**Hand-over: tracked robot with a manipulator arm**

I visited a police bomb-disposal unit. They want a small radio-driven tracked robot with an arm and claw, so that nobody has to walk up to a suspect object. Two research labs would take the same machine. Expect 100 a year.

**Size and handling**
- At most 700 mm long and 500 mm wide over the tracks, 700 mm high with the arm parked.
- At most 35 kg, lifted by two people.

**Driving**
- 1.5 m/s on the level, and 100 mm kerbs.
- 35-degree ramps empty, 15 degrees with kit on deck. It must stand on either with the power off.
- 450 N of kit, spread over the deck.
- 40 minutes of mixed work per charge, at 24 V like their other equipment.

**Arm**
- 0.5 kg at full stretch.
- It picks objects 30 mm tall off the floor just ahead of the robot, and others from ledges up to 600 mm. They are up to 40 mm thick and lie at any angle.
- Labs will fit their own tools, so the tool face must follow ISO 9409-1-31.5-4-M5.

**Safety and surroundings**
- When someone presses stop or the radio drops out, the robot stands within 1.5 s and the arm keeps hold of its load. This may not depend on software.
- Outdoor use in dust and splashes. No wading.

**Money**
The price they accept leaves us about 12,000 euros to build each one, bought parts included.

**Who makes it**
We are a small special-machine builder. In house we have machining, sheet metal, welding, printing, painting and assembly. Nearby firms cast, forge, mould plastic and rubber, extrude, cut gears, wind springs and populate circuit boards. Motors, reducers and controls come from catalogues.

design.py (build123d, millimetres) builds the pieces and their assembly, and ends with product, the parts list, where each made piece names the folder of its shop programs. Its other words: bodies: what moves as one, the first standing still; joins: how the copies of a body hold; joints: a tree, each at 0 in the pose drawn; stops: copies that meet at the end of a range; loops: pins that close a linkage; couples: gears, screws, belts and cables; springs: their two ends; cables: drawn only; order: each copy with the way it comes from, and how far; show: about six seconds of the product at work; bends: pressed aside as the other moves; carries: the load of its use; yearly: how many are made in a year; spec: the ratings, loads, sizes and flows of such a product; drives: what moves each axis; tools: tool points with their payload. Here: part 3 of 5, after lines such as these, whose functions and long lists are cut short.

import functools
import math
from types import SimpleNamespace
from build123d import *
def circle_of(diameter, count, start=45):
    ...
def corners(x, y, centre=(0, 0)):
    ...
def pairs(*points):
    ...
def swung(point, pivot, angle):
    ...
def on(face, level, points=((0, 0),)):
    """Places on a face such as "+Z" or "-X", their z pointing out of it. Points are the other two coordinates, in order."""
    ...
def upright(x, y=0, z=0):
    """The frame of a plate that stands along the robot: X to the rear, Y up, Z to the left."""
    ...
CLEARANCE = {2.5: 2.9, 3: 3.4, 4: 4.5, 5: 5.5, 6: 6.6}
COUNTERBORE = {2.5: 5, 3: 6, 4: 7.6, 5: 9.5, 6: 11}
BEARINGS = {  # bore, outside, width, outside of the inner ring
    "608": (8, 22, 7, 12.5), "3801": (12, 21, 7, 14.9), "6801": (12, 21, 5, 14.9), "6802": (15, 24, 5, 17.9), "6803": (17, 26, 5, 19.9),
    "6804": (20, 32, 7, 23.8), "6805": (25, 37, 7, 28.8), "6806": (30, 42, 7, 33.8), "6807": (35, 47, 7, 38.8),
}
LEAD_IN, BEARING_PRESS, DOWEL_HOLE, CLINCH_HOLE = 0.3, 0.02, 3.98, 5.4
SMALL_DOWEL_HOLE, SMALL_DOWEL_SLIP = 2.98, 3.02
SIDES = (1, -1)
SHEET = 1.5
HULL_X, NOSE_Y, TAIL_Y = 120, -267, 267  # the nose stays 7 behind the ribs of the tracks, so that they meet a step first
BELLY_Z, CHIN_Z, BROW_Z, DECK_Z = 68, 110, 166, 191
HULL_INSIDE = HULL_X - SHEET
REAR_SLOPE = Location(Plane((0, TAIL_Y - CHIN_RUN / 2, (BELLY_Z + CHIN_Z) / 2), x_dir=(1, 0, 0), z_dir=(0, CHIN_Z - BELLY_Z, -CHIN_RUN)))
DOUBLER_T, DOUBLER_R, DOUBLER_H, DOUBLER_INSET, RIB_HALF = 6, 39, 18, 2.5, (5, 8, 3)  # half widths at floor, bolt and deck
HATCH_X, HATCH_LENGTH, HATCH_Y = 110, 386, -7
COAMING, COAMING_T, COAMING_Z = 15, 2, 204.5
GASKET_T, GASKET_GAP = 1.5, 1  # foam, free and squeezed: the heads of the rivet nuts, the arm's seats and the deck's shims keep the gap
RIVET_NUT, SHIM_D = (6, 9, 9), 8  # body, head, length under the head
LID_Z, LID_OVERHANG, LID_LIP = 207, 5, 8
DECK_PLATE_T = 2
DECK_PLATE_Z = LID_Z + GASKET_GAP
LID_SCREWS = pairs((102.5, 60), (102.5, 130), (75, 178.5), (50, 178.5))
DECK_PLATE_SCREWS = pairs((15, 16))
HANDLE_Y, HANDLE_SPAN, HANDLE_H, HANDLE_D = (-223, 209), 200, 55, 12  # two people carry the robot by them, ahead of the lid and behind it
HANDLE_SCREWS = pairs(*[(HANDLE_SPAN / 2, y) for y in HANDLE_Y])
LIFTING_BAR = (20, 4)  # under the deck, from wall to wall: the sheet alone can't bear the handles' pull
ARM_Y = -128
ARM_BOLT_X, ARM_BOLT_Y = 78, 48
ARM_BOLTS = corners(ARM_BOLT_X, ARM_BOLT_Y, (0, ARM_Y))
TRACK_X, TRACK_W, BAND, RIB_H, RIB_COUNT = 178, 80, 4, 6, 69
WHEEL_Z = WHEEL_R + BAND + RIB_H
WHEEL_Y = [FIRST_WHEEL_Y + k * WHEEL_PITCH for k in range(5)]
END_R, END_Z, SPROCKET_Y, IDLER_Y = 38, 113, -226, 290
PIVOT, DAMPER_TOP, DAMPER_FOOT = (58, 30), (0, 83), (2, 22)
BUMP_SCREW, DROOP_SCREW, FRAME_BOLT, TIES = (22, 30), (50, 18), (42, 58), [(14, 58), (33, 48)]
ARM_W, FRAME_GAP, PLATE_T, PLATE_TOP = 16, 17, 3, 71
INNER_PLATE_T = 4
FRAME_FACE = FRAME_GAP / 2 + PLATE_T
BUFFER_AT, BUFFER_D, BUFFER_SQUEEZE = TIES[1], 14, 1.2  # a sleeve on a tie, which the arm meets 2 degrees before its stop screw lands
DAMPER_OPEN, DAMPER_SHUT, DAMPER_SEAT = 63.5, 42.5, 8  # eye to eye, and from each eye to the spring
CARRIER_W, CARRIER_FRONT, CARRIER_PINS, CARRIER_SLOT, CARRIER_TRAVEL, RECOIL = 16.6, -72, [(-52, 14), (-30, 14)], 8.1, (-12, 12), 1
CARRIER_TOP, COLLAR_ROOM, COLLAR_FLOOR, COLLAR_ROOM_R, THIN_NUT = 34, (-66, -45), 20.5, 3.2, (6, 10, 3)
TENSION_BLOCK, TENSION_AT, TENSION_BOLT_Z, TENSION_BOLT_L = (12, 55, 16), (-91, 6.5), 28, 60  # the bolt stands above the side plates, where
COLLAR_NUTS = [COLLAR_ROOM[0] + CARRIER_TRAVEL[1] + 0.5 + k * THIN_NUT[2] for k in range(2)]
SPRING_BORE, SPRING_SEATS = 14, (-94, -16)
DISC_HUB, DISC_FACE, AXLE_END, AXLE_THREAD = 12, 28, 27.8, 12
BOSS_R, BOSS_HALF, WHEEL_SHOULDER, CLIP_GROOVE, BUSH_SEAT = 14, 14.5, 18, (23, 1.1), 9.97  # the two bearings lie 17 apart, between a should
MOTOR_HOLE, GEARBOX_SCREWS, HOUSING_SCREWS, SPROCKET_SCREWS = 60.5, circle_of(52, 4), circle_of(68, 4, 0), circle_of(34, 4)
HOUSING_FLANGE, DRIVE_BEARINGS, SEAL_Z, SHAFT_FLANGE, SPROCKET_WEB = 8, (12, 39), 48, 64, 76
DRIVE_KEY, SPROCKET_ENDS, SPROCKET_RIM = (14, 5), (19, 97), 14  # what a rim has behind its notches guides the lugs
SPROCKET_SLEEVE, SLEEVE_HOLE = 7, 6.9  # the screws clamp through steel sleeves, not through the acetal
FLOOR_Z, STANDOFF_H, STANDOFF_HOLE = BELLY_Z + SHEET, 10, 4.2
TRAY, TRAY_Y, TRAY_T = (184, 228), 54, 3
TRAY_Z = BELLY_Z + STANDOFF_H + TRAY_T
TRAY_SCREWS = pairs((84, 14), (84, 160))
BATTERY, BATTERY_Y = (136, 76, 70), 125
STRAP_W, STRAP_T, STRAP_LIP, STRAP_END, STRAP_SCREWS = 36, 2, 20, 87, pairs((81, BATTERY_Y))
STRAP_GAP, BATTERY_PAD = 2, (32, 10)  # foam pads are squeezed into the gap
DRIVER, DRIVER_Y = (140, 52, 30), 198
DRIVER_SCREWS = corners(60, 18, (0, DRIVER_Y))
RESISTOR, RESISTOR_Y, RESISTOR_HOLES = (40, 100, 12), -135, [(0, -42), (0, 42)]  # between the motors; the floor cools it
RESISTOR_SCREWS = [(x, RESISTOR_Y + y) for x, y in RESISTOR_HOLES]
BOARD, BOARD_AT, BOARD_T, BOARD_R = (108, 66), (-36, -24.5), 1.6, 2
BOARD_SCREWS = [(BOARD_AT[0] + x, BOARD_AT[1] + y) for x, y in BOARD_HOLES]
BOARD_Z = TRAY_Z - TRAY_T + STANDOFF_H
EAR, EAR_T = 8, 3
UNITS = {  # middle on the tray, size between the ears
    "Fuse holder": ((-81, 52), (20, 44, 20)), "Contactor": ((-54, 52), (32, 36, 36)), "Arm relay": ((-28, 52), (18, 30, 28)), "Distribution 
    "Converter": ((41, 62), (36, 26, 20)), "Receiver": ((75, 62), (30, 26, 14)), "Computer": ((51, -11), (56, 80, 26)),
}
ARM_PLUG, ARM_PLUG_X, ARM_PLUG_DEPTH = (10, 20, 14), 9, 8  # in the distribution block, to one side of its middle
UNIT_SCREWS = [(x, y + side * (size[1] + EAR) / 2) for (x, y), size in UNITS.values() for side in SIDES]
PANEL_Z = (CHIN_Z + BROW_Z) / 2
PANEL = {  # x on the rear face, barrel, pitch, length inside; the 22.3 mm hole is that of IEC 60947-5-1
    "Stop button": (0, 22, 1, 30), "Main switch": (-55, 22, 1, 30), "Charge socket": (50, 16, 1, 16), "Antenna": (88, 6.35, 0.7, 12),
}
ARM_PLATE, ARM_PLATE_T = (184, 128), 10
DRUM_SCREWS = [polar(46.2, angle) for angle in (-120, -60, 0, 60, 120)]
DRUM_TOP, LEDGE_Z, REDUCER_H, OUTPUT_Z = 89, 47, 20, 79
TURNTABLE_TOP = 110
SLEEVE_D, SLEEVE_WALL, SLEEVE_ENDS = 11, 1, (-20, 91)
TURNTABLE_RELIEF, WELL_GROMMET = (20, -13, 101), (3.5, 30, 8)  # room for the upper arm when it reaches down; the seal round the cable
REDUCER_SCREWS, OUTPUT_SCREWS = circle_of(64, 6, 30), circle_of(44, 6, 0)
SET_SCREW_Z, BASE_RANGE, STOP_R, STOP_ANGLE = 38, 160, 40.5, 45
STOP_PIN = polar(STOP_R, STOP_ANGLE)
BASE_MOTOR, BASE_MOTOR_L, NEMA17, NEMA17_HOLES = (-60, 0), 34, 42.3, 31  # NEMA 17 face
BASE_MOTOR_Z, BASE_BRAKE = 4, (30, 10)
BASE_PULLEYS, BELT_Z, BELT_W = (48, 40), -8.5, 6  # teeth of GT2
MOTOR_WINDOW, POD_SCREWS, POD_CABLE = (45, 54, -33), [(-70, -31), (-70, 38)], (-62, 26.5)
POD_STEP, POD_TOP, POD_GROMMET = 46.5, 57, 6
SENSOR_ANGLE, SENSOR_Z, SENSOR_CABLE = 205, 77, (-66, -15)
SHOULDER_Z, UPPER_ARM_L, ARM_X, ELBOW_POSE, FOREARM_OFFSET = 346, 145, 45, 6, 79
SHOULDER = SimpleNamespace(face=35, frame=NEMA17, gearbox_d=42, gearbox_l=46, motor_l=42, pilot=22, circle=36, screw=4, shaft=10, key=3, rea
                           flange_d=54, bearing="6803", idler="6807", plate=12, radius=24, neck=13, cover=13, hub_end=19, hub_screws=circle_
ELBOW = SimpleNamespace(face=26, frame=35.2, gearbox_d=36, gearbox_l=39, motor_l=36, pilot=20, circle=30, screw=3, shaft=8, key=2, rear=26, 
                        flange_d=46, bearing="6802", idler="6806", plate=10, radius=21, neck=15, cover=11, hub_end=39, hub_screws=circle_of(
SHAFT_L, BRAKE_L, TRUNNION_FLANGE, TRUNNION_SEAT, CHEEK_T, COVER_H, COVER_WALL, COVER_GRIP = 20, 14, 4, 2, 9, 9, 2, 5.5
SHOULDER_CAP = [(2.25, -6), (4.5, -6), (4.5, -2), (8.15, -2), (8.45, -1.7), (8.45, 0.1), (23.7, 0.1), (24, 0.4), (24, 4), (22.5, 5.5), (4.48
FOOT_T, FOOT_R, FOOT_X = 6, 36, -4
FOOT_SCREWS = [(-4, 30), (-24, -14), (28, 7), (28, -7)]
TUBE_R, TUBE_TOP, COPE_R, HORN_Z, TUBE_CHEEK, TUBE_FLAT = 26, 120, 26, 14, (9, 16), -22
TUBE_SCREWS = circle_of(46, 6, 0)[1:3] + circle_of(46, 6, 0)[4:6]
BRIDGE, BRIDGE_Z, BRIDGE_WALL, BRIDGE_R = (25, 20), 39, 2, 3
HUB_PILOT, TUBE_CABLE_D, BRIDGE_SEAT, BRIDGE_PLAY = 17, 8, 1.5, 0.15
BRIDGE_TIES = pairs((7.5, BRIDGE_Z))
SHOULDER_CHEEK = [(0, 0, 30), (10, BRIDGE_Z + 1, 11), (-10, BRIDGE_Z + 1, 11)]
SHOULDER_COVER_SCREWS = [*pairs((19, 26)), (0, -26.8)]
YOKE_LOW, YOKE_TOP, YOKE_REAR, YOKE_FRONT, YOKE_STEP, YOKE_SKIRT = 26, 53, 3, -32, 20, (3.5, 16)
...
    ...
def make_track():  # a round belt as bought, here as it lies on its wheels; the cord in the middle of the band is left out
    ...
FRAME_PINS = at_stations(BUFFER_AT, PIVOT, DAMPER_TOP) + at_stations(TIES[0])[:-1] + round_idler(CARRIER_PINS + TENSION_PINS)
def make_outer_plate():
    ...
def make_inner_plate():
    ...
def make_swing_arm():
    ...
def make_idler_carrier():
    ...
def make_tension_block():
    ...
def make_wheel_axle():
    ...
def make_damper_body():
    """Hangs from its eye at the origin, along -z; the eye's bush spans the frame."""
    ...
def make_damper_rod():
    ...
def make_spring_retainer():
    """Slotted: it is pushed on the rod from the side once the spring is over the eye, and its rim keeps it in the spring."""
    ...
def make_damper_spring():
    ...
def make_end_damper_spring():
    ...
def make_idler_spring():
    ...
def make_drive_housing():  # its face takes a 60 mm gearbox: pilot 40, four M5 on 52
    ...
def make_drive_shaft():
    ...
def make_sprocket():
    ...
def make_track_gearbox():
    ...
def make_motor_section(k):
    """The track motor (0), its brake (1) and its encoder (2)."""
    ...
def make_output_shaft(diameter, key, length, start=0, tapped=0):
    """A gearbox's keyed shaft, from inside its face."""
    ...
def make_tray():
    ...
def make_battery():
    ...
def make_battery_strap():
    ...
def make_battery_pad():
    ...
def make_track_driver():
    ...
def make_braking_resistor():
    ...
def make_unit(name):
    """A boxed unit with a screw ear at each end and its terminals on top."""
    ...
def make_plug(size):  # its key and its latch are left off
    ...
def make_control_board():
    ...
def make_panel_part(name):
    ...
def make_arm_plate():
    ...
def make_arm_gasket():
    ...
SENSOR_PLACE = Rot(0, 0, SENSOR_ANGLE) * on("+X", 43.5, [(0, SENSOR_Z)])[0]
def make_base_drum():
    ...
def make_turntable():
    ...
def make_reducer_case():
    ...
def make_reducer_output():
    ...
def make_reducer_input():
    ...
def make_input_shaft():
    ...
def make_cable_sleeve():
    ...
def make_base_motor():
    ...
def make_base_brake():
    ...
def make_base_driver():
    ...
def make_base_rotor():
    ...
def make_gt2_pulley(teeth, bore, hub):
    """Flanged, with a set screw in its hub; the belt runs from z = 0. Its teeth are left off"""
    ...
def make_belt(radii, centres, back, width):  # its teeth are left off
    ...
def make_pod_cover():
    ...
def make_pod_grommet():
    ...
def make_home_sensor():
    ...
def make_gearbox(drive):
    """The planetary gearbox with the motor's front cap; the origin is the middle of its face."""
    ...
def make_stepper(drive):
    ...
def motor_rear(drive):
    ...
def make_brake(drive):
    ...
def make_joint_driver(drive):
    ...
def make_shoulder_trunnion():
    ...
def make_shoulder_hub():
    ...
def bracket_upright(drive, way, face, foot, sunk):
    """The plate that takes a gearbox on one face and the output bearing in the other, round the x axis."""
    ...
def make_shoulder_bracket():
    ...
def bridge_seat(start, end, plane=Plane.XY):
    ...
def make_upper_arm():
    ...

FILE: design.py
def make_shoulder_cap():
    with BuildPart() as part:
        turned(SHOULDER_CAP)
    return part.part


BRIDGE_L = ARM_X + TUBE_FLAT - SHOULDER_CHEEK_X + 2 * BRIDGE_SEAT


def make_shoulder_bridge():
    with BuildPart() as part:
        with BuildSketch():
            RectangleRounded(*BRIDGE, BRIDGE_R)
            offset(amount=-BRIDGE_WALL, mode=Mode.SUBTRACT)
        extrude(amount=BRIDGE_L)
    return part.part


def trunnion_seat(drive, face, level):
    bearing_seat(on(face, level), drive.idler)
    drill(on(face, level), BEARINGS[drive.idler][1] - 3, CHEEK_T)


def make_shoulder_cheek():
    with BuildPart() as part:
        plate(SHOULDER_CHEEK, -CHEEK_T, 0)
        trunnion_seat(SHOULDER, "-Z", -CHEEK_T)
        bridge_seat(-BRIDGE_SEAT, 0)
        clear(on("+Z", 0, BRIDGE_TIES), 4, CHEEK_T)
        drill(on("+Z", 0, [(0, BRIDGE_Z)]), YOKE_CABLE_D, CHEEK_T)
        tap(on("+Z", 0, SHOULDER_COVER_SCREWS), 3, CHEEK_T)
    return part.part


def make_shoulder_cover():
    with BuildPart() as part:
        cover_shell(part, SHOULDER_CHEEK, SHOULDER_COVER_SCREWS, -1, SHOULDER.cover, blend=4)
        x, y = SHOULDER_COVER_SCREWS[-1]  # the lowest screw's recess is open to the rim
        slot(on("-Z", -SHOULDER.cover, [(x, y - 2)]), COUNTERBORE[3] + 4, COUNTERBORE[3], SHOULDER.cover - COVER_GRIP, 90)
    return part.part


ELBOW_FOOT = TUBE_TOP - UPPER_ARM_L


def make_elbow_bracket():
    face = ELBOW.face - ARM_X
    with BuildPart() as part:
        rod(on("+Z", ELBOW_FOOT), 2 * TUBE_R, FOOT_T)
        rod(on("-Z", ELBOW_FOOT), 39.96, 2)
        block((-30, face), (-TUBE_R, TUBE_R), (ELBOW_FOOT, 0), Mode.SUBTRACT)
        bracket_upright(ELBOW, -1, face, ELBOW_FOOT, 0)
        slot(on("+Z", ELBOW_FOOT + FOOT_T, [(18, 0)]), 32, 9, FOOT_T + 2)
        clear(on("+Z", ELBOW_FOOT + FOOT_T, TUBE_SCREWS), 3, FOOT_T)
    return part.part


def make_near_cheek():
    with BuildPart() as part:
        plate(NEAR_CHEEK, 0, CHEEK_T)
        trunnion_seat(ELBOW, "+Z", CHEEK_T)
        clear(on("+Z", CHEEK_T, YOKE_SCREWS), 4, CHEEK_T)
        drill(on("+Z", CHEEK_T, [YOKE_CABLE]), YOKE_CABLE_D, CHEEK_T)
        tap(on("+Z", CHEEK_T, NEAR_COVER_SCREWS), 3, CHEEK_T)
    return part.part

def make_far_cheek():
    with BuildPart() as part:
        plate(FAR_CHEEK, -CHEEK_T, 0)
        seat(on("+Z", 0), HUB_PILOT, CHEEK_T)
        clear(on("+Z", 0, YOKE_SCREWS + ELBOW.hub_screws), 4, CHEEK_T)
        tap(on("+Z", 0, FAR_COVER_SCREWS), 3, CHEEK_T)
        drill(on("+Z", 0, YOKE_DOWELS), SMALL_DOWEL_SLIP, CHEEK_T)
    return part.part


def make_near_cover():
    with BuildPart() as part:
        cover_shell(part, NEAR_CHEEK, NEAR_COVER_SCREWS, 1, ELBOW.cover)
    return part.part


def make_far_cover():
    with BuildPart() as part:
        cover_shell(part, FAR_CHEEK, FAR_COVER_SCREWS, -1)
    return part.part


YOKE_TOP_SCREWS = [(-z, ARM_X + x) for x, z in TONGUE_SCREWS]


def make_elbow_bridge():
    with BuildPart() as part:
        plate(sharp([(YOKE_REAR, YOKE_LOW), (YOKE_REAR, YOKE_TOP), (YOKE_FRONT + YOKE_BEVEL, YOKE_TOP), (YOKE_FRONT, YOKE_TOP - YOKE_BEVEL), (YOKE_FRONT, YOKE_LOW)]), FAR_CHEEK_X, NEAR_CHEEK_X)
        block((YOKE_FRONT, YOKE_FRONT + YOKE_SKIRT[0]), (YOKE_SKIRT[1], YOKE_LOW), (FAR_CHEEK_X + YOKE_STEP, NEAR_CHEEK_X))
        plate(sharp([(-8, YOKE_TOP), (YOKE_FRONT, YOKE_TOP), (YOKE_FRONT, YOKE_LOW), (-27, YOKE_LOW)]), FAR_CHEEK_X, FAR_CHEEK_X + YOKE_STEP, mode=Mode.SUBTRACT)
        plate(rounded(14, 42, 5.2, ((YOKE_REAR + YOKE_FRONT) / 2, 51)), -YOKE_LOW, YOKE_ROOF - YOKE_TOP, Plane.XZ, mode=Mode.SUBTRACT)
        tap(on("+Z", NEAR_CHEEK_X, YOKE_SCREWS) + on("-Z", FAR_CHEEK_X, YOKE_SCREWS), 4, 8.5, blind=True)
        ream(on("-Z", FAR_CHEEK_X, YOKE_DOWELS), SMALL_DOWEL_HOLE, YOKE_DOWEL_L - CHEEK_T)
        drill(on("+Z", NEAR_CHEEK_X, [YOKE_CABLE]), YOKE_CABLE_D, 18)
        clear(on("+Y", YOKE_TOP, YOKE_TOP_SCREWS), 4, YOKE_ROOF)
        drill(on("+Y", YOKE_TOP, [ROOF_CABLE]), TUBE_CABLE_D, YOKE_ROOF)
    return part.part


# ================================================================ forearm and wrist
def make_roll_housing():
    rear, front = HOUSING_Z
    with BuildPart() as part:
        plate(bevelled(HOUSING_HALF, -HOUSING_HALF, HOUSING_HALF, HOUSING_CHAMFER, 2), rear, SHROUD_BOSS_Z)
        rod(on("+Z", SHROUD_BOSS_Z), SHROUD_BOSS, front - SHROUD_BOSS_Z)
        block((-TONGUE_HALF, TONGUE_HALF), (-HOUSING_HALF, TONGUE_TOP), (-YOKE_REAR, rear))
        bearing_seat(on("+Z", front), "6803", front - ROLL_BEARINGS[0])
        drill(on("+Z", front), ROLL_SHOULDER, front - rear)
        drill(on("-Z", ROLL_GROOVE_Z), *ROLL_GROOVE)
        tap(on("-Z", rear, MOTOR_PLATE_SCREWS), 3, 8)
        clear(on("+Z", SHROUD_BOSS_Z, MOTOR_PLATE_SCREWS), 3, SHROUD_BOSS_Z - rear - 8)
        slot(on("+Z", front, [ROLL_CABLE]), *LEAD_WAY, front - rear, 90)
        tap(on("+Y", TONGUE_TOP, TONGUE_SCREWS), 4, 7)
        slot(on("+Y", TONGUE_TOP, [(TONGUE_HALF, -YOKE_CABLE[0])]), 13, 8.4, 7)
        tap(on("+X", TONGUE_HALF, HOOD_SCREWS) + on("-X", -TONGUE_HALF, HOOD_SCREWS), 3, 6.5, blind=True)
    return part.part


MOTOR_PLATE_T = HOUSING_Z[0] - ROLL.face


def make_motor_plate():
    with BuildPart() as part:
        plate(bevelled(23.2, TONGUE_TOP + 0.3, 23.2, 5.2), 0, MOTOR_PLATE_T)
        seat(on("-Z", 0), ROLL.pilot, MOTOR_PLATE_T)
        countersink(on("+Z", MOTOR_PLATE_T, circle_of(ROLL.circle, 4)), 3, MOTOR_PLATE_T)
        clear(on("+Z", MOTOR_PLATE_T, MOTOR_PLATE_SCREWS), 3, MOTOR_PLATE_T)
        slot(on("+Z", MOTOR_PLATE_T, [(ROLL_CABLE[0] - 3, 0)]), 12, 6.4, MOTOR_PLATE_T)
    return part.part


def make_hood():
    def sections(wall):
        ends = [0.0] * (len(HOOD) - 1) + [wall]
        return [Pos(0, 0, z + end) * Face(wrap(bevelled(half - wall, bottom + wall, top - wall, HOUSING_CHAMFER - 0.6 * wall, 2 - 0.6 * wall)))
                for (z, half, bottom, top), end in zip(HOOD, ends)]

    with BuildPart() as part:
        loft(sections(0), ruled=True)
        for middle, length, top in HOOD_PADS:
            plate(rounded(length / 2, 13, 3, (middle, 0)), 22, top, Plane.ZX)
        loft(sections(HOOD_WALL), ruled=True, mode=Mode.SUBTRACT)
        block((HOOD_WALL - HOUSING_HALF, HOUSING_HALF - HOOD_WALL), (-HOUSING_HALF, TONGUE_TOP), (-YOKE_REAR - 0.4, HOUSING_Z[0]), Mode.SUBTRACT)
        block((-HOUSING_HALF, HOUSING_HALF), (-HOUSING_HALF, -25.6), (-YOKE_REAR - 0.4, HOUSING_Z[0]), Mode.SUBTRACT)
        y, z, high, long = HOOD_WINDOW
        for side, face in ((1, "+X"), (-1, "-X")):
            rod(on(face, side * TONGUE_HALF, HOOD_SCREWS), 5.6, 1)
            clear(on(face, side * HOUSING_HALF, HOOD_SCREWS), 3, 3)
        window = rounded(high / 2, long / 2, 1.5, (y, z))
        plate(window, HOUSING_HALF, HOUSING_HALF + 1, Plane.YZ, HOOD_FRAME)
        plate(window, HOUSING_HALF - HOOD_WALL - 1, HOUSING_HALF + 1, Plane.YZ, mode=Mode.SUBTRACT)
    return part.part


def make_roll_shaft():
    with BuildPart() as part:
        turned(ROLL_SHAFT)
        keyway(ROLL.shaft, ROLL.key, 0, FORK_Z + 2)
        clear(on("-Z", NECK_Z + 3.3, NECK_SCREWS), 3, FORK_Z - NECK_Z, 3.3)
        slot(on("+Z", FORK_Z, [NECK_CABLE]), *LEAD_WAY, FORK_Z - NECK_Z, 90)
    return part.part


def make_roll_shroud():
    with BuildPart() as part:
        turned(ROLL_SHROUD)
    return part.part


def make_lead_bush(length):
    with BuildPart() as part:
        with BuildSketch():
            SlotOverall(*LEAD_WAY)
            SlotOverall(*(size - 2 * BUSH_WALL for size in LEAD_WAY), mode=Mode.SUBTRACT)
        extrude(amount=length)
    return part.part


def make_roll_spacer():
    with BuildPart() as part:
        turned(ROLL_SPACER)
    return part.part


def make_slip_ring_stator(bore, seat_d, outside, spigot):
    with BuildPart() as part:
        turned([(bore / 2, -spigot), (seat_d / 2, -spigot), (seat_d / 2, 0), (outside / 2, 0), (outside / 2, SLIP_RING_T), (bore / 2, SLIP_RING_T)])
    return part.part


SIDE_VIEW = Plane((0, 0, 0), x_dir=(0, 0, 1), z_dir=(-1, 0, 0))  # X forward, Y up, seen from the right
PITCH_SERVO = Location(Plane((-FORK_GAP / 2, 0, PITCH_SERVO_Z), x_dir=(0, -1, 0), z_dir=(-1, 0, 0)))
PITCH_SERVO_SCREWS = [(x, PITCH_SERVO_Z + y) for x, y in SERVO.screws]


def make_forearm():
    start, end = SERVO_POCKET_Z
    with BuildPart() as part:
        plate(FORK, -FORK_HALF, FORK_HALF, SIDE_VIEW)
        plate(rounded(40, FORK_GAP / 2, 5.2, (FORK_SLOT_Z + 40, 0)), -30, 30, Plane.ZX, mode=Mode.SUBTRACT)
        plate(rounded((end - start) / 2, 18, 5.2, ((start + end) / 2, 0)), -FORK_HALF, FORK_GAP / 2, SIDE_VIEW, mode=Mode.SUBTRACT)
        drill(on("+X", FORK_HALF, [(0, WRIST_Z)]), seat_of("6803"), 2 * FORK_HALF)
        for side, face in ((1, "+X"), (-1, "-X")):
            drill(on(face, side * FORK_HALF, [(0, WRIST_Z)]), BEARING_FLANGE_SEAT, 1)
            tap(on(face, side * FORK_HALF, FOREARM_COVER_SCREWS), 2.5, 6, blind=True)
        slot(on("-X", -FORK_HALF, [(0, PITCH_SERVO_Z)]), PULLEY_CUP + 0.1 + SERVO_SLIDE, PULLEY_CUP + 0.1, 6, 90)
        slot(on("-X", -FORK_HALF, PITCH_SERVO_SCREWS), CLEARANCE[2.5] + SERVO_SLIDE, CLEARANCE[2.5], 6, 90)
        seat(on("-Z", FORK_Z), NECK_PILOT, 2.3)
        tap(on("-Z", FORK_Z, NECK_SCREWS), 3, 7.5)
        slot(on("-Z", FORK_Z, [NECK_CABLE]), *(size + 0.5 for size in LEAD_WAY), start - FORK_Z, 90)
    return part.part


def make_servo_case(servo):
    """The origin is the middle of the output, on the case's face; the case runs toward -y."""
    with BuildPart() as part:
        plate(rounded(servo.width / 2, servo.length / 2, servo.radius, (0, servo.nose - servo.length / 2)), -servo.height, 0)
        drill(on("+Z", 0), SERVO_COLLAR + 0.2, 8)
        drill(on("+Z", -4.95), SERVO_COLLAR + 3.2, 3.05)
        if servo.through:
            clear(on("+Z", 0, servo.screws), 2.5, servo.height)
        else:
            tap(on("+Z", 0, servo.screws), 2.5, 6)
        drill(on("-Z", -servo.height, [(0, servo.brake)]), SERVO_BRAKE[0], SERVO_BRAKE[1] - BRAKE_PROUD)
        with Locations(*servo.sockets):
            Box(*SERVO_PLUG[:2], SERVO_PLUG[2] - PLUG_PROUD, align=DOWN, mode=Mode.SUBTRACT)
    return part.part


@functools.cache
def make_servo_brake():
    with BuildPart() as part:
        rod(on("+Z", 0), *SERVO_BRAKE)
    return part.part


def brake_on(servo):
    return Pos(0, servo.brake, -servo.height - BRAKE_PROUD)


@functools.cache
def make_servo_output():
    with BuildPart() as part:
        rod(on("+Z", -8), SERVO_COLLAR, 9)
        rod(on("+Z", -8), SERVO_COLLAR + 3, 3)
        plate(sharp(SPLINE_SHAFT), 1, SERVO_SHAFT_L)
        tap(on("+Z", SERVO_SHAFT_L), 3, 7)
    return part.part


def spline_socket(mouth_z):
    drill(on("-Z", mouth_z), SPLINE_PILOT, PILOT_DEPTH)
    plate(sharp(SPLINE_OUTLINE), mouth_z, mouth_z + SPLINE_DEPTH, mode=Mode.SUBTRACT)


def belt_grooves(teeth):
    """HTD 5M grooves."""
    radius = pulley_radius(teeth, 5)
    with BuildSketch() as rim:
        Circle(radius)
        with PolarLocations(radius - BELT_GROOVE_SINK, teeth):
            Circle(BELT_GROOVE_D / 2, mode=Mode.SUBTRACT)
        fillet(rim.vertices(), PULLEY_TIP_R)
    with BuildSketch() as grooves:
        Circle(radius + BELT_GROOVE_D)
        add(rim.sketch, mode=Mode.SUBTRACT)
    extrude(Pos(0, 0, BELT_FACE) * grooves.sketch, PULLEY_END - BELT_FACE, dir=(0, 0, 1), mode=Mode.SUBTRACT)


def make_servo_pulley():
    with BuildPart() as part:
        turned(SERVO_PULLEY)
        spline_socket(SERVO_PULLEY[0][1])
        belt_grooves(WRIST_PULLEYS[0])
    return part.part


PULLEY_PLATE_TOP = FORK_HALF + PULLEY_PLATE[2]


def make_pulley_carrier():
    rear, half, thickness = PULLEY_PLATE
    with BuildPart() as part:
        plate([(0, 0, half), (rear + 3, half - 3, 3), (rear + 3, 3 - half, 3)], FORK_HALF, PULLEY_PLATE_TOP)
        rod(on("-Z", FORK_HALF), PULLEY_CUP, FORK_HALF - FORK_GAP / 2 - 0.1)
        bearing_seat(on("+Z", PULLEY_PLATE_TOP), "3801")
        drill(on("+Z", PULLEY_PLATE_TOP), TOOL_SHOULDER, 10)
        clear(on("+Z", PULLEY_PLATE_TOP, [(y, x) for x, y in SERVO.screws]), 2.5, thickness)
    return part.part


def make_wrist_pulley():
    with BuildPart() as part:
        turned(WRIST_PULLEY)
        belt_grooves(WRIST_PULLEYS[1])
        countersink(on("+Z", AXLE_FACE, PULLEY_SCREWS), 3, 10)
    return part.part


def make_wrist_axle():
    with BuildPart() as part:
        turned(WRIST_AXLE)
        slot(on("+Z", AXLE_FACE), *LEAD_WAY, AXLE_FACE - AXLE_END_Z)
        countersink(on("+Z", AXLE_FACE, AXLE_SCREWS), 3, 10)
    return part.part


FOREARM_COVER = [(FORK_Z + 5, -16, 5), *FORK[1:4], (FORK_Z + 5, 16, 5)]


def make_forearm_cover():
    with BuildPart() as part:
        cover_shell(part, FOREARM_COVER, [(z, y) for y, z in FOREARM_COVER_SCREWS], -1, 7.5, 2.5, 3, notched=True)
        plate([(FORK_Z + 4, 0, 1.5), (FORK_Z + 16, 0, 1.5)], -7.5, -8.5)  # the rib by the neck
        for z in COVER_RIBS:
            plate([(z, y, 1) for y in COVER_RIB_ENDS], -7.5, -8.3)
    return part.part


def make_belt_cover():
    with BuildPart() as part:
        cover_shell(part, FOREARM_COVER, [(z, y) for y, z in FOREARM_COVER_SCREWS], 1, 16.5, 2.5, 3, notched=True)
    return part.part


TOOL_SERVO_PLACE = Pos(0, 0, TOOL_SERVO_FACE) * Rot(0, 0, 180)
TOOL_SERVO_SCREWS, TOOL_SERVO_THREAD = [(x, -y) for x, y in TOOL_SERVO.screws], 5.5  # tapped from the nose, at the foot of a counterbore


def make_wrist():
    with BuildPart() as part:
        plate([(0, 0, WRIST_R), (WRIST_NOSE - 2, 2 - WRIST_R, 2), (WRIST_NOSE - 2, WRIST_R - 2, 2)], -WRIST_HALF, WRIST_HALF, SIDE_VIEW)
        plate(rounded(*WRIST_POCKET), -WRIST_R, TOOL_SERVO_FACE, mode=Mode.SUBTRACT)
        for side, face, screws in ((1, "+X", AXLE_SCREWS), (-1, "-X", PULLEY_SCREWS)):
            seat(on(face, side * WRIST_HALF), AXLE_REGISTER, WRIST_HALF - AXLE_END_Z)
            tap(on(face, side * WRIST_HALF, [(y, x) for x, y in screws]), 3, 7)
        # the lead from the axle is laid in from the rear
        slot(on("+X", WRIST_HALF, [(0, -WRIST_R / 2)]), WRIST_R + LEAD_WAY[0], LEAD_WAY[1], WRIST_HALF - WRIST_POCKET[0], 90)
        bearing_seat(on("+Z", WRIST_NOSE), "6801", WRIST_NOSE - TOOL_BEARINGS[0])
        drill(on("+Z", WRIST_NOSE), TOOL_SHOULDER, WRIST_NOSE - TOOL_SERVO_FACE)
        drill(on("+Z", WRIST_NOSE, TOOL_SERVO_SCREWS), COUNTERBORE[2.5], WRIST_NOSE - TOOL_SERVO_FACE - TOOL_SERVO_THREAD)
        tap(on("+Z", TOOL_SERVO_FACE + TOOL_SERVO_THREAD, TOOL_SERVO_SCREWS), 2.5, TOOL_SERVO_THREAD)
        slot(on("+Z", WRIST_NOSE, [WRIST_CABLE]), *LEAD_WAY, WRIST_NOSE - TOOL_SERVO_FACE)
        tap(on("+Z", WRIST_NOSE, SHROUD_SCREWS), 3, 6.5, blind=True)
    return part.part


def make_tool_shroud():
    with BuildPart() as part:
        turned(TOOL_SHROUD)
        countersink(on("+Z", SHROUD_FLOOR, SHROUD_SCREWS), 3, SHROUD_FLOOR - WRIST_NOSE)
        slot(on("+Z", SHROUD_FLOOR, [WRIST_CABLE]), *LEAD_WAY, SHROUD_FLOOR - WRIST_NOSE)
    return part.part


def make_tool_flange():
    with BuildPart() as part:
        turned(TOOL_FLANGE)
        spline_socket(TOOL_FLANGE[0][1])
        tap(on("+Z", FLANGE_Z, FLANGE_SCREWS), 5, FLANGE_T)
        drill(on("+Z", FLANGE_Z, [FLANGE_PIN]), FLANGE_PIN_D, FLANGE_T)
        slot(on("+Z", FLANGE_Z, [WRIST_CABLE]), *LEAD_WAY, FLANGE_T)
    return part.part


# ================================================================ gripper
TOP_VIEW = Plane.XZ  # X to the left, Y forward, seen from below
FINGER_PIVOTS = pairs((FINGER_X, FINGER_Z))
PALM_OUTLINE = [(-PALM_HALF, ADAPTER_T, 0), (PALM_HALF, ADAPTER_T, 0), (PALM_HALF - 3, 28, 3), (FINGER_X, FINGER_Z, 5.5), (-FINGER_X, FINGER_Z, 5.5), (3 - PALM_HALF, 28, 3)]
GRIPPER_SERVO = Location(Plane((PINION_AT[0], PALM_TOP, PINION_AT[1]), x_dir=(0, 0, 1), z_dir=(0, 1, 0)))
GRIPPER_SERVO_SCREWS = [(PINION_AT[0] + y, PINION_AT[1] + x) for x, y in SERVO.screws]


def make_gripper_adapter():
    with BuildPart() as part:
        plate(rounded(PALM_HALF, -PALM_BOTTOM, 1), 0, ADAPTER_T)
        rod(on("-Z", 0), 19.96, ADAPTER_PILOT)
        countersink(on("+Z", ADAPTER_T, FLANGE_SCREWS), 5, ADAPTER_T)
        drill(on("+Z", ADAPTER_T, [FLANGE_PIN]), ADAPTER_PIN, ADAPTER_T)
        slot(on("+Z", ADAPTER_T, [WRIST_CABLE]), *ADAPTER_WINDOW, ADAPTER_T)
        plate(LEAD_POCKET, POCKET_FLOOR, ADAPTER_T, mode=Mode.SUBTRACT)
        tap(on("+Z", ADAPTER_T, BODY_SCREWS), 2.5, ADAPTER_T)
        drill(on("+Z", ADAPTER_T, BODY_DOWELS), SMALL_DOWEL_HOLE, ADAPTER_T)
    return part.part


def make_palm():
    """Two walls and a floor that runs round the servo to the fingers' pins."""
    inside, front = SERVO.length / 2 + 0.3, PINION_AT[1] + SERVO.width / 2 + 0.3
    with BuildPart() as part:
        plate(PALM_OUTLINE, -PALM_BOTTOM, -PALM_TOP, TOP_VIEW)
        plate(rounded(inside, 30, 4.1, (0, front - 30)), -PALM_BOTTOM, -PALM_TOP, TOP_VIEW, mode=Mode.SUBTRACT)
        block((-PALM_HALF, PALM_HALF), (PALM_FLOOR, PALM_TOP), (PALM_SIDES, 50), Mode.SUBTRACT)
        clear(on("+Z", PALM_SIDES, BODY_SCREWS), 2.5, PALM_SIDES)
        ream(on("-Z", ADAPTER_T, BODY_DOWELS), SMALL_DOWEL_SLIP, 5)
        tap(on("+Y", PALM_TOP, PALM_SCREWS), 2.5, 6.5, blind=True)
        drill(on("+Y", PALM_FLOOR, FINGER_PIVOTS), DOWEL_HOLE, PALM_FLOOR - PALM_BOTTOM)
    return part.part


def make_gripper_deck():
    """It carries the servo, and the pinion in a bearing of its own."""
    with BuildPart() as part:
        plate([(x, max(z, ADAPTER_T + 0.2), r) for x, z, r in PALM_OUTLINE], 0, -DECK_T, TOP_VIEW)
        block((-PALM_HALF, PALM_HALF), (0, DECK_T - DECK_NOSE[1]), (DECK_NOSE[0], 50), Mode.SUBTRACT)
        bearing_seat(on("+Y", DECK_T, [PINION_AT]), "3801")
        drill(on("+Y", DECK_T, [PINION_AT]), TOOL_SHOULDER, DECK_T)
        clear(on("+Y", DECK_T - 3, GRIPPER_SERVO_SCREWS), 2.5, DECK_T, 3)
        clear(on("+Y", DECK_T, PALM_SCREWS), 2.5, DECK_T)
        drill(on("+Y", DECK_T, FINGER_PIVOTS), PIVOT_HOLE, DECK_T)
    return part.part


def make_gear_cover():
    low, high, rear = PALM_TOP + DECK_T, 25, ADAPTER_T + 0.3
    with BuildPart() as part:
        plate(sharp([(-PALM_HALF, rear), (PALM_HALF, rear), (PALM_HALF, 24), (-PALM_HALF, 24)]), -low, -high, TOP_VIEW)
        chamfer(part.edges().group_by(Axis.Y)[-1].filter_by(Axis.Z), 2.5)
        block((-20.2, 20.2), (low, high - 1.6), (rear + 1.6, 30), Mode.SUBTRACT)
        drill(on("+Y", high - 1.6, FINGER_PIVOTS), 26.6, high - 1.6 - low)
        clear(on("+Y", low + 2.5, PALM_SCREWS), 2.5, 2.5)
        for x, z in PALM_SCREWS:
            block((x - math.copysign(2.4, x), 2 * x), (low + 2.5, high), (z - 4, z + 4), Mode.SUBTRACT)
    return part.part


def make_pinion():
    with BuildPart() as part:
        gear_teeth(PINION_TEETH, PINION_W)
        rod(on("-Z", 0), *PINION_HUB)
        spline_socket(-PINION_HUB[1])
        clear(on("+Z", PINION_WEB), 3, PINION_HUB[1])
        drill(on("+Z", PINION_W), SCREW_WELL, PINION_W - PINION_WEB)
    return part.part


GEAR_PHASE = 90 / FINGER_TEETH  # a quarter pitch, so that two equal gears mesh
GEAR_SCREW = swung(FINGER_GEAR_SCREW, (0, 0), -GEAR_PHASE)


@functools.cache
def make_finger_gear():
    with BuildPart() as part:
        gear_teeth(FINGER_TEETH, GEAR_W)
        seat(on("+Z", GEAR_W), PIVOT_HOLE, GEAR_W)
        tap(on("+Z", GEAR_W, [GEAR_SCREW]), 3, GEAR_W)
    return part.part


@functools.cache
def make_finger_plate():
    at, length, width, angle = FINGER_WINDOW
    with BuildPart() as part:
        plate(FINGER_PLATE, 0, FINGER_T)
        drill(on("+Z", FINGER_T), PIVOT_HOLE, FINGER_T)
        clear(on("+Z", FINGER_T, [*FINGER_SCREWS, FINGER_GEAR_SCREW]), 3, FINGER_T)
        slot(on("+Z", FINGER_T, [at]), length, width, FINGER_T, angle)
    return part.part


@functools.cache
def make_finger_block(tapped):
    with BuildPart() as part:
        Box(*FINGER_BLOCK, FINGER_BLOCK_H, align=UP)
        (tap if tapped else clear)(on("+Z", FINGER_BLOCK_H, BLOCK_SCREWS), 3, FINGER_BLOCK_H)
    return part.part


def make_outer_block():
    return make_finger_block(False)


def make_middle_block():
    return make_finger_block(True)


@functools.cache
def make_finger_pad():
    with BuildPart() as part:
        plate(rounded(FINGER_BLOCK[1] / 2, -FINGER_LEVELS[0] - 0.5, 1.5), 0, PAD_T)
    return part.part


# ================================================================ where the copies sit
def station(side, y):
    return upright(side * TRACK_X, y, WHEEL_Z)


def idler(side):
    return upright(side * TRACK_X, IDLER_Y, END_Z)


def outside(side, level, points):
    """Places on one side of the robot, facing away from the hull, level mm out from the middle of the track."""
    return on("+X" if side > 0 else "-X", side * (TRACK_X + level), points)


def both_sides(level, points):
    return [place for side in SIDES for place in outside(side, level, points)]


def within(frame, places):
    return [frame * place for place in places]


def face_to_face(frames, level):
    """Two places in each frame, looking away from each other."""
    return [frame * place for frame in frames for place in on("+Z", level) + on("-Z", -level)]


def point(frame, *at):
    return list((frame * Pos(*at)).position)


def way(frame, *direction):
    return [round(a - b, 6) for a, b in zip(point(frame, *direction), frame.position)]


WHEELS = [station(side, y) for side, y in STATIONS]
IDLERS = [idler(side) for side in SIDES]
DAMPER_LEAN = math.degrees(math.atan2(DAMPER_FOOT[0] - DAMPER_TOP[0], DAMPER_TOP[1] - DAMPER_FOOT[1]))
DAMPER_TOPS, DAMPER_FEET = ([Pos(side * TRACK_X, y + dy, WHEEL_Z + dz) * Rot(DAMPER_LEAN, 0, 0) for side, y in STATIONS] for dy, dz in (DAMPER_TOP, DAMPER_FOOT))
END_STATIONS = [n for n, (_, y) in enumerate(STATIONS) if y in (WHEEL_Y[0], WHEEL_Y[-1])]
MIDDLE_STATIONS = [n for n in range(len(STATIONS)) if n not in END_STATIONS]
PAIR_608 = (-DISC_HUB, DISC_HUB - BEARINGS["608"][2])
COAMINGS = [Location(Plane((x, HATCH_Y + y, COAMING_Z), x_dir=along, z_dir=(0, 0, -1)))
            for x, y, along in ((HATCH_X, 0, (0, -1, 0)), (-HATCH_X, 0, (0, 1, 0)), (0, HATCH_LENGTH / 2, (1, 0, 0)), (0, -HATCH_LENGTH / 2, (-1, 0, 0)))]
CROSS_Z = COAMING_Z - COAMING_T

PANEL_AT = {name: on("+Y", TAIL_Y, [(sizes[0], PANEL_Z)])[0] for name, sizes in PANEL.items()}
PANEL_NUT = Pos(0, 0, -SHEET - 3)
BATTERY_PADS = [*(place * Rot(0, 0, 90) for place in on("-Z", BATTERY[2] + STRAP_GAP, pairs((45, 0)))),
                *(on(sign + axis, -side * (size / 2 + STRAP_GAP), [(0, BATTERY[2] - 10)])[0] for axis, size in zip("XY", BATTERY) for sign, side in zip("+-", SIDES))]
UNIT_AT = {name: Pos(*at, TRAY_Z) for name, (at, _) in UNITS.items()}
REDUCER = BASE * Pos(0, 0, LEDGE_Z)
ARM_PLUG_AT = UNIT_AT["Distribution block"] * Pos(ARM_PLUG_X, 0, UNITS["Distribution block"][1][2] - 3 - ARM_PLUG_DEPTH)
BASE_MOTOR_AT = BASE * Pos(*BASE_MOTOR, BASE_MOTOR_Z)
BASE_PULLEY_AT, MOTOR_PULLEY_AT = BASE * Pos(0, 0, BELT_Z), BASE * Pos(*BASE_MOTOR, BELT_Z)
SHOULDER_REAR, ELBOW_REAR = SHOULDER_DRIVE * motor_rear(SHOULDER), ELBOW_DRIVE * motor_rear(ELBOW)
SHOULDER_CHEEK_AT = SHOULDER_AXIS * Pos(0, 0, SHOULDER_CHEEK_X)
NEAR_CHEEK_AT, FAR_CHEEK_AT = YOKE * Pos(0, 0, NEAR_CHEEK_X), YOKE * Pos(0, 0, FAR_CHEEK_X)
ELBOW_BRACKET_AT = TUBE * Pos(0, 0, UPPER_ARM_L)
ROLL_DRIVE = FOREARM * Pos(0, 0, ROLL.face)
FORK_SIDE = FOREARM * Location(SIDE_VIEW)
WRIST_RIGHT = WRIST * Location(SIDE_VIEW)
WRIST_LEFT = WRIST_RIGHT * Rot(180, 0, 0)
SERVO_PULLEY_AT = WRIST_RIGHT * Pos(-WRIST_BELT_CENTRES, 0, 0)
GEAR_AT = [GEARS * Pos(-side * FINGER_X, FINGER_Z) * Rot(0, 0, GEAR_PHASE) for side in SIDES]
MESH = math.degrees(math.atan2(PINION_AT[1] - FINGER_Z, FINGER_X - PINION_AT[0]))
PINION_PLACE = GEARS * Pos(-PINION_AT[0], PINION_AT[1]) * Rot(0, 0, MESH + 180 + ((MESH - GEAR_PHASE) * FINGER_TEETH / 360 + 0.5) * 360 / PINION_TEETH)
BLOCK_LEVELS = [level + FINGER_T for level in FINGER_LEVELS[:3]]
TIPS = [finger * Pos(*FINGER_TIP) * Rot(0, 0, TOE_IN) for finger in FINGERS]
PAD_AT = [tip * on("-X", -FINGER_BLOCK[0] / 2)[0] for tip in TIPS]
SERVO_SOCKETS = [*within(FOREARM * PITCH_SERVO, SERVO.sockets), *within(WRIST * TOOL_SERVO_PLACE, TOOL_SERVO.sockets), *within(PALM * GRIPPER_SERVO, CLAW_SERVO.sockets)]
FINGER_TOP = -FINGER_LEVELS[0]
NEMA17_SCREWS = corners(NEMA17_HOLES / 2, NEMA17_HOLES / 2)

if __name__ == "__main__":
    assembly = Compound(children=[
        make_hull_floor(),  # Hull floor-1
        make_hull_deck(),  # Hull deck-1
        *[upright(x) * make_hull_side() for x in (HULL_INSIDE, -HULL_X)],  # Hull side
        *[upright(x) * make_doubler() for x in (HULL_INSIDE - DOUBLER_T, -HULL_INSIDE)],  # Doubler
        COAMINGS[0] * make_left_coaming(),  # Left coaming-1
        COAMINGS[1] * make_right_coaming(),  # Right coaming-1
        *[place * make_end_coaming() for place in COAMINGS[2:]],  # End coaming
        *[Pos(0, ARM_Y + side * ARM_BOLT_Y, CROSS_Z) * make_cross_member() for side in SIDES],  # Cross member
        *[place * make_arm_seat() for place in on("+Z", CROSS_Z, ARM_BOLTS)],  # Arm seat
        Pos(0, 0, LID_Z - SHEET - GASKET_T) * make_lid_gasket(),  # Lid gasket-1
        Pos(0, HATCH_Y, LID_Z) * make_lid(),  # Lid-1
        Pos(0, 0, LID_Z) * make_deck_gasket(),  # Deck gasket-1
        *[place * make_ring(4.1, SHIM_D, GASKET_GAP) for place in on("+Z", LID_Z, LID_SCREWS + DECK_PLATE_SCREWS)],  # Deck shim
        Pos(0, 0, DECK_PLATE_Z) * make_deck_plate(),  # Deck plate-1
        *[place * make_clinch_nut() for place in on("-Z", LID_Z - SHEET, DECK_PLATE_SCREWS) + on("-Z", TRAY_Z - TRAY_T, STRAP_SCREWS)],  # Clinch nut
        *[place * make_rivet_nut() for place in on("+Z", COAMING_Z, LID_SCREWS)],  # Rivet nut
        *[place * screw("Deck plate screw, thread lock") for place in on("+Z", DECK_PLATE_Z + DECK_PLATE_T, DECK_PLATE_SCREWS)],  # Deck plate screw, thread lock
        *[place * screw("Lid screw") for place in on("+Z", DECK_PLATE_Z + DECK_PLATE_T, LID_SCREWS)],  # Lid screw
        REAR_SLOPE * Pos(0, 0, -SHEET) * make_vent_filter(),  # Vent filter-1
        *[Pos(0, y, DECK_Z - SHEET) * make_lifting_bar() for y in HANDLE_Y],  # Lifting bar
        *[Pos(0, y, DECK_Z) * Rot(0, 0, 90) * make_handle() for y in HANDLE_Y],  # Handle
        *[place * screw("Handle screw") for place in on("-Z", DECK_Z - SHEET - LIFTING_BAR[1], HANDLE_SCREWS)],  # Handle screw

        *[drive * make_track_gearbox() for drive in DRIVES],  # Track gearbox
        *[drive * make_motor_section(0) for drive in DRIVES],  # Track motor
        *[drive * make_motor_section(1) for drive in DRIVES],  # Track brake
        *[drive * make_motor_section(2) for drive in DRIVES],  # Track encoder
        *[drive * make_output_shaft(DRIVE_KEY[0] - 0.02, DRIVE_KEY[1], 33, 10) for drive in DRIVES],  # Track motor shaft
        *[drive * make_drive_housing() for drive in DRIVES],  # Drive housing
        *[drive * place * screw("Track motor screw") for drive in DRIVES for place in on("+Z", HOUSING_FLANGE, GEARBOX_SCREWS)],  # Track motor screw
        *[drive * place * screw("Drive housing screw") for drive in DRIVES for place in on("+Z", HOUSING_FLANGE, HOUSING_SCREWS)],  # Drive housing screw
        *[drive * Pos(0, 0, z) * make_outer_ring("6805") for drive in DRIVES for z in DRIVE_BEARINGS],  # Drive bearing outer ring
        *[drive * Pos(0, 0, z) * make_inner_ring("6805") for drive in DRIVES for z in DRIVE_BEARINGS],  # Drive bearing inner ring
        *[drive * Pos(0, 0, DRIVE_BEARINGS[0] + BEARINGS["6805"][2]) * make_drive_spacer() for drive in DRIVES],  # Drive spacer
        *[drive * Pos(0, 0, 46.05) * make_circlip(33, 39, 1.5) for drive in DRIVES],  # Housing circlip
        *[drive * Pos(0, 0, SEAL_Z) * make_ring(28, 37, 4) for drive in DRIVES],  # Shaft seal
        *[drive * make_drive_shaft() for drive in DRIVES],  # Drive shaft
        *[drive * Pos(0, 0, 10.75) * make_circlip(23.9, 29, 1.2, 16.35) for drive in DRIVES],  # Drive circlip
        *[drive * make_sprocket() for drive in DRIVES],  # Sprocket
        *[drive * place * make_ring(5.3, SPROCKET_SLEEVE, SPROCKET_WEB - SHAFT_FLANGE) for drive in DRIVES for place in on("+Z", SHAFT_FLANGE, SPROCKET_SCREWS)],  # Sprocket sleeve
        *[drive * place * screw("Sprocket screw, thread lock") for drive in DRIVES for place in on("+Z", SPROCKET_WEB, SPROCKET_SCREWS)],  # Sprocket screw, thread lock
        *[upright(side * TRACK_X) * make_track() for side in SIDES],  # Track

        *[upright(side * (TRACK_X + FRAME_FACE - PLATE_T / 2) - PLATE_T / 2) * make_outer_plate() for side in SIDES],  # Outer side plate
        *[upright(side * (TRACK_X - (FRAME_GAP + INNER_PLATE_T) / 2) - INNER_PLATE_T / 2) * make_inner_plate() for side in SIDES],  # Inner side plate
        *[place * make_hull_spacer() for place in both_sides(HULL_X - TRACK_X, at_stations(FRAME_BOLT))],  # Hull spacer
        *[place * make_frame_spacer() for place in both_sides(-FRAME_GAP / 2, at_stations(FRAME_BOLT))],  # Frame spacer
        *[place * screw("Frame bolt") for place in both_sides(FRAME_FACE, at_stations(FRAME_BOLT))],  # Frame bolt
        *[place * make_frame_pin() for place in both_sides(-FRAME_GAP / 2, FRAME_PINS)],  # Frame pin
        *[place * screw("Frame screw") for place in both_sides(FRAME_FACE, FRAME_PINS)],  # Frame screw
        *[wheel * Pos(*BUFFER_AT, -ARM_W / 2) * make_ring(8, BUFFER_D, ARM_W) for wheel in WHEELS],  # Buffer
        *[wheel * make_swing_arm() for wheel in WHEELS],  # Swing arm
        *[wheel * Pos(*PIVOT, -ARM_W / 2) * make_ring(8.02, 10, ARM_W) for wheel in WHEELS],  # Pivot bush
        *[place * screw("Stop screw") for place in both_sides(ARM_W / 2, at_stations(BUMP_SCREW, DROOP_SCREW))],  # Stop screw
        *[place * make_damper_body() for place in DAMPER_TOPS],  # Damper body
        *[place * make_damper_rod() for place in DAMPER_FEET],  # Damper rod
        *[DAMPER_FEET[n] * Pos(0, 0, DAMPER_SEAT) * make_damper_spring() for n in MIDDLE_STATIONS],  # Damper spring
        *[DAMPER_FEET[n] * Pos(0, 0, DAMPER_SEAT) * make_end_damper_spring() for n in END_STATIONS],  # End damper spring
        *[place * Pos(0, 0, DAMPER_SEAT) * make_spring_retainer() for place in DAMPER_FEET],  # Spring retainer
        *[place * screw("Damper foot screw") for place in both_sides(ARM_W / 2, at_stations(DAMPER_FOOT))],  # Damper foot screw
        *[wheel * Pos(0, 0, z) * make_outer_ring("608") for wheel in WHEELS + IDLERS for z in PAIR_608],  # Wheel bearing outer ring
        *[wheel * Pos(0, 0, z) * make_inner_ring("608") for wheel in WHEELS + IDLERS for z in PAIR_608],  # Wheel bearing inner ring
        *[wheel * Pos(0, 0, -PAIR_608[1]) * make_ring(8.2, 11, 2 * PAIR_608[1]) for wheel in WHEELS + IDLERS],  # Bearing spacer
        *[wheel * Pos(0, 0, DISC_HUB + 0.05) * make_circlip(18.4, CLIP_GROOVE[0], 1, 7.3) for wheel in WHEELS + IDLERS],  # Wheel circlip
        *[wheel * make_wheel_axle() for wheel in WHEELS + IDLERS],  # Wheel axle
        *[place * make_wheel_disc() for place in face_to_face(WHEELS, 0)],  # Wheel disc
        *[place * make_idler_disc() for place in face_to_face(IDLERS, 0)],  # Idler disc
        *[place * make_hub_washer() for place in face_to_face(WHEELS + IDLERS, DISC_FACE)],  # Hub washer
        *[place * screw("Wheel screw, thread lock") for place in face_to_face(WHEELS + IDLERS, DISC_FACE + 2)],  # Wheel screw, thread lock
        *[place * make_idler_carrier() for place in IDLERS],  # Idler carrier
        *[place * Pos(*TENSION_AT) * make_tension_block() for place in IDLERS],  # Tension block
        *[place * on("+X", SPRING_SEATS[0])[0] * make_idler_spring() for place in IDLERS],  # Idler spring
        *[place * on("-X", COLLAR_ROOM[1] - RECOIL - TENSION_BOLT_L, [(TENSION_BOLT_Z, 0)])[0] * screw("Tension bolt") for place in IDLERS],  # Tension bolt
        *[place * on("-X", TENSION_AT[0] - TENSION_BLOCK[0] / 2, [(TENSION_BOLT_Z, 0)])[0] * make_nut(*THIN_NUT) for place in IDLERS],  # Tension lock nut
        *[place * on("+X", x, [(TENSION_BOLT_Z, 0)])[0] * make_nut(*THIN_NUT) for place in IDLERS for x in COLLAR_NUTS],  # Collar nut

        Pos(0, DRIVER_Y, FLOOR_Z) * make_track_driver(),  # Track driver-1
        *[place * screw("Track driver screw, thread lock") for place in on("-Z", BELLY_Z, DRIVER_SCREWS)],  # Track driver screw, thread lock
        Pos(0, RESISTOR_Y, FLOOR_Z) * make_braking_resistor(),  # Braking resistor-1
        *[place * screw("Resistor screw, thread lock") for place in on("-Z", BELLY_Z, RESISTOR_SCREWS)],  # Resistor screw, thread lock
        *[place * make_ring(4, 7.1, STANDOFF_H) for place in on("+Z", BELLY_Z, TRAY_SCREWS)],  # Tray standoff
        Pos(0, 0, TRAY_Z) * make_tray(),  # Tray-1
        *[place * screw("Tray screw") for place in on("+Z", TRAY_Z, TRAY_SCREWS)],  # Tray screw
        Pos(0, BATTERY_Y, TRAY_Z) * make_battery(),  # Battery-1
        Pos(0, BATTERY_Y, TRAY_Z) * Rot(0, 0, 90) * make_battery_strap(),  # Battery strap-1
        *[Pos(0, BATTERY_Y, TRAY_Z) * place * make_battery_pad() for place in BATTERY_PADS],  # Battery pad
        *[place * screw("Strap screw") for place in on("+Z", TRAY_Z + STRAP_T, STRAP_SCREWS)],  # Strap screw
        *[place * make_ring(3, STANDOFF_HOLE, STANDOFF_H) for place in on("+Z", TRAY_Z - TRAY_T, BOARD_SCREWS)],  # Board standoff
        Pos(*BOARD_AT, BOARD_Z) * make_control_board(),  # Control board-1
        *[place * screw("Board screw") for place in on("+Z", BOARD_Z + BOARD_T, BOARD_SCREWS)],  # Board screw
        UNIT_AT["Fuse holder"] * make_unit("Fuse holder"),  # Fuse holder-1
        UNIT_AT["Contactor"] * make_unit("Contactor"),  # Contactor-1
        UNIT_AT["Arm relay"] * make_unit("Arm relay"),  # Arm relay-1
        UNIT_AT["Distribution block"] * make_unit("Distribution block"),  # Distribution block-1
        ARM_PLUG_AT * make_plug(ARM_PLUG),  # Arm plug-1
        UNIT_AT["Converter"] * make_unit("Converter"),  # Converter-1
        UNIT_AT["Receiver"] * make_unit("Receiver"),  # Receiver-1
        UNIT_AT["Computer"] * make_unit("Computer"),  # Computer-1
        *[place * screw("Unit screw") for place in on("+Z", TRAY_Z + EAR_T, UNIT_SCREWS)],  # Unit screw
        PANEL_AT["Stop button"] * make_panel_part("Stop button"),  # Stop button-1
        PANEL_AT["Main switch"] * make_panel_part("Main switch"),  # Main switch-1
        PANEL_AT["Charge socket"] * make_panel_part("Charge socket"),  # Charge socket-1
        PANEL_AT["Antenna"] * make_panel_part("Antenna"),  # Antenna-1
        *[PANEL_AT[name] * PANEL_NUT * make_nut(22, 26, 3) for name in ("Stop button", "Main switch")],  # Switch nut
        PANEL_AT["Charge socket"] * PANEL_NUT * make_nut(16, 19, 3),  # Socket nut-1
        PANEL_AT["Antenna"] * PANEL_NUT * make_nut(6.35, 9, 3),  # Antenna nut-1

        BASE * make_arm_plate(),  # Arm plate-1
        BASE * make_arm_gasket(),  # Arm gasket-1
        *[place * screw("Arm bolt") for place in on("+Z", LID_Z + 3.5, ARM_BOLTS)],  # Arm bolt
        BASE * make_base_drum(),  # Base drum-1
        *[BASE * place * screw("Drum screw") for place in on("-Z", 4.4, DRUM_SCREWS)],  # Drum screw
        BASE * Pos(*STOP_PIN, DRUM_TOP - 8) * make_dowel(4, 12),  # Base stop pin-1
        BASE * SENSOR_PLACE * make_home_sensor(),  # Home sensor-1
        BASE * SENSOR_PLACE * make_nut(5, 7, 3),  # Sensor nut-1
        BASE_MOTOR_AT * make_base_motor(),  # Base motor-1
        BASE_MOTOR_AT * make_base_rotor(),  # Base motor shaft-1
        BASE_MOTOR_AT * Pos(0, 0, BASE_MOTOR_L) * make_base_brake(),  # Base brake-1
        BASE_MOTOR_AT * Pos(0, 0, BASE_MOTOR_L + BASE_BRAKE[1]) * make_base_driver(),  # Base driver-1
        *[BASE_MOTOR_AT * place * screw("Base motor screw") for place in on("-Z", -BASE_MOTOR_Z, NEMA17_SCREWS)],  # Base motor screw
        BASE * make_pod_cover(),  # Pod cover-1
        BASE * Pos(*SENSOR_CABLE, POD_TOP) * make_pod_grommet(),  # Pod grommet-1
        *[BASE * place * screw("Pod screw") for place in on("+Z", ARM_PLATE_T + 3, POD_SCREWS)],  # Pod screw
        MOTOR_PULLEY_AT * make_gt2_pulley(BASE_PULLEYS[1], 5, 14),  # Motor pulley-1
        MOTOR_PULLEY_AT * on("+X", 6, [(0, -5)])[0] * screw("Motor pulley set screw"),  # Motor pulley set screw-1
        BASE_PULLEY_AT * make_gt2_pulley(BASE_PULLEYS[0], 20, 29),  # Base pulley-1
        BASE_PULLEY_AT * on("+X", 14, [(0, -5)])[0] * screw("Base pulley set screw"),  # Base pulley set screw-1
        BASE_PULLEY_AT * make_belt([pulley_radius(teeth, 2) for teeth in BASE_PULLEYS], -BASE_MOTOR[0], 0.9, BELT_W),  # Base belt-1
        BASE * Pos(0, 0, 1) * make_outer_ring("6804"),  # Input bearing outer ring-1
        BASE * Pos(0, 0, 1) * make_inner_ring("6804"),  # Input bearing inner ring-1
        BASE * make_input_shaft(),  # Input shaft-1
        BASE * on("+X", 13.5, [(0, SET_SCREW_Z)])[0] * screw("Input set screw"),  # Input set screw-1
        REDUCER * make_reducer_case(),  # Base reducer case-1
        REDUCER * make_reducer_input(),  # Base reducer input-1
        REDUCER * make_reducer_output(),  # Base reducer output-1
        *[REDUCER * place * screw("Reducer screw") for place in on("+Z", REDUCER_H, REDUCER_SCREWS)],  # Reducer screw
        BASE * make_turntable(),  # Turntable-1
        BASE * make_cable_sleeve(),  # Cable sleeve-1
        BASE * Pos(0, 0, SLEEVE_ENDS[1]) * make_ring(*WELL_GROMMET),  # Turntable grommet-1
        *[BASE * place * screw("Turntable screw") for place in on("+Z", OUTPUT_Z + 10, OUTPUT_SCREWS)],  # Turntable screw

        Pos(0, ARM_Y, SHOULDER_Z) * make_shoulder_bracket(),  # Shoulder bracket-1
        *[BASE * place * screw("Shoulder bracket screw") for place in on("+Z", TURNTABLE_TOP + FOOT_T, FOOT_SCREWS)],  # Shoulder bracket screw
        SHOULDER_DRIVE * make_gearbox(SHOULDER),  # Shoulder gearbox-1
        SHOULDER_DRIVE * make_stepper(SHOULDER),  # Shoulder motor-1
        SHOULDER_REAR * make_brake(SHOULDER),  # Shoulder brake-1
        SHOULDER_REAR * Pos(0, 0, BRAKE_L) * make_joint_driver(SHOULDER),  # Shoulder driver-1
        SHOULDER_DRIVE * make_output_shaft(SHOULDER.shaft - 0.02, SHOULDER.key, SHAFT_L, 4, 4),  # Shoulder output shaft-1
        *[SHOULDER_DRIVE * place * screw("Shoulder gearbox screw") for place in on("+Z", SHOULDER.plate - 4.4, circle_of(SHOULDER.circle, 4))],  # Shoulder gearbox screw
        SHOULDER_REAR * make_shoulder_trunnion(),  # Shoulder trunnion-1
        *[SHOULDER_REAR * place * screw("Shoulder trunnion screw") for place in on("+Z", TRUNNION_SEAT, NEMA17_SCREWS)],  # Shoulder trunnion screw
        SHOULDER_DRIVE * Pos(0, 0, SHOULDER.plate - 5) * make_outer_ring("6803"),  # Shoulder bearing outer ring-1
        SHOULDER_DRIVE * Pos(0, 0, SHOULDER.plate - 5) * make_inner_ring("6803"),  # Shoulder bearing inner ring-1
        SHOULDER_REAR * Pos(0, 0, BRAKE_L - 7) * make_outer_ring("6807"),  # Shoulder cheek bearing outer ring-1
        SHOULDER_REAR * Pos(0, 0, BRAKE_L - 7) * make_inner_ring("6807"),  # Shoulder cheek bearing inner ring-1
        SHOULDER_DRIVE * make_shoulder_hub(),  # Shoulder hub-1
        TUBE * make_upper_arm(),  # Upper arm-1
        *[TUBE * place * screw("Shoulder hub screw") for place in on("+X", TUBE_CHEEK[1], SHOULDER.hub_screws)],  # Shoulder hub screw
        TUBE * on("+X", TUBE_CHEEK[1])[0] * make_shoulder_cap(),  # Shoulder cap-1
        TUBE * on("+X", TUBE_CHEEK[1] + 5.5)[0] * screw("Shoulder cap screw"),  # Shoulder cap screw-1
        SHOULDER_CHEEK_AT * Pos(0, BRIDGE_Z, -BRIDGE_SEAT) * make_shoulder_bridge(),  # Shoulder bridge-1
        SHOULDER_CHEEK_AT * make_shoulder_cheek(),  # Shoulder cheek-1
        *[SHOULDER_CHEEK_AT * place * screw("Bridge tie screw") for place in on("-Z", -CHEEK_T, BRIDGE_TIES)],  # Bridge tie screw
        SHOULDER_CHEEK_AT * Pos(0, 0, -CHEEK_T) * make_shoulder_cover(),  # Shoulder cover-1
        *[SHOULDER_CHEEK_AT * place * screw("Shoulder cover screw") for place in on("-Z", -CHEEK_T - COVER_GRIP, SHOULDER_COVER_SCREWS)],  # Shoulder cover screw

        ELBOW_BRACKET_AT * make_elbow_bracket(),  # Elbow bracket-1
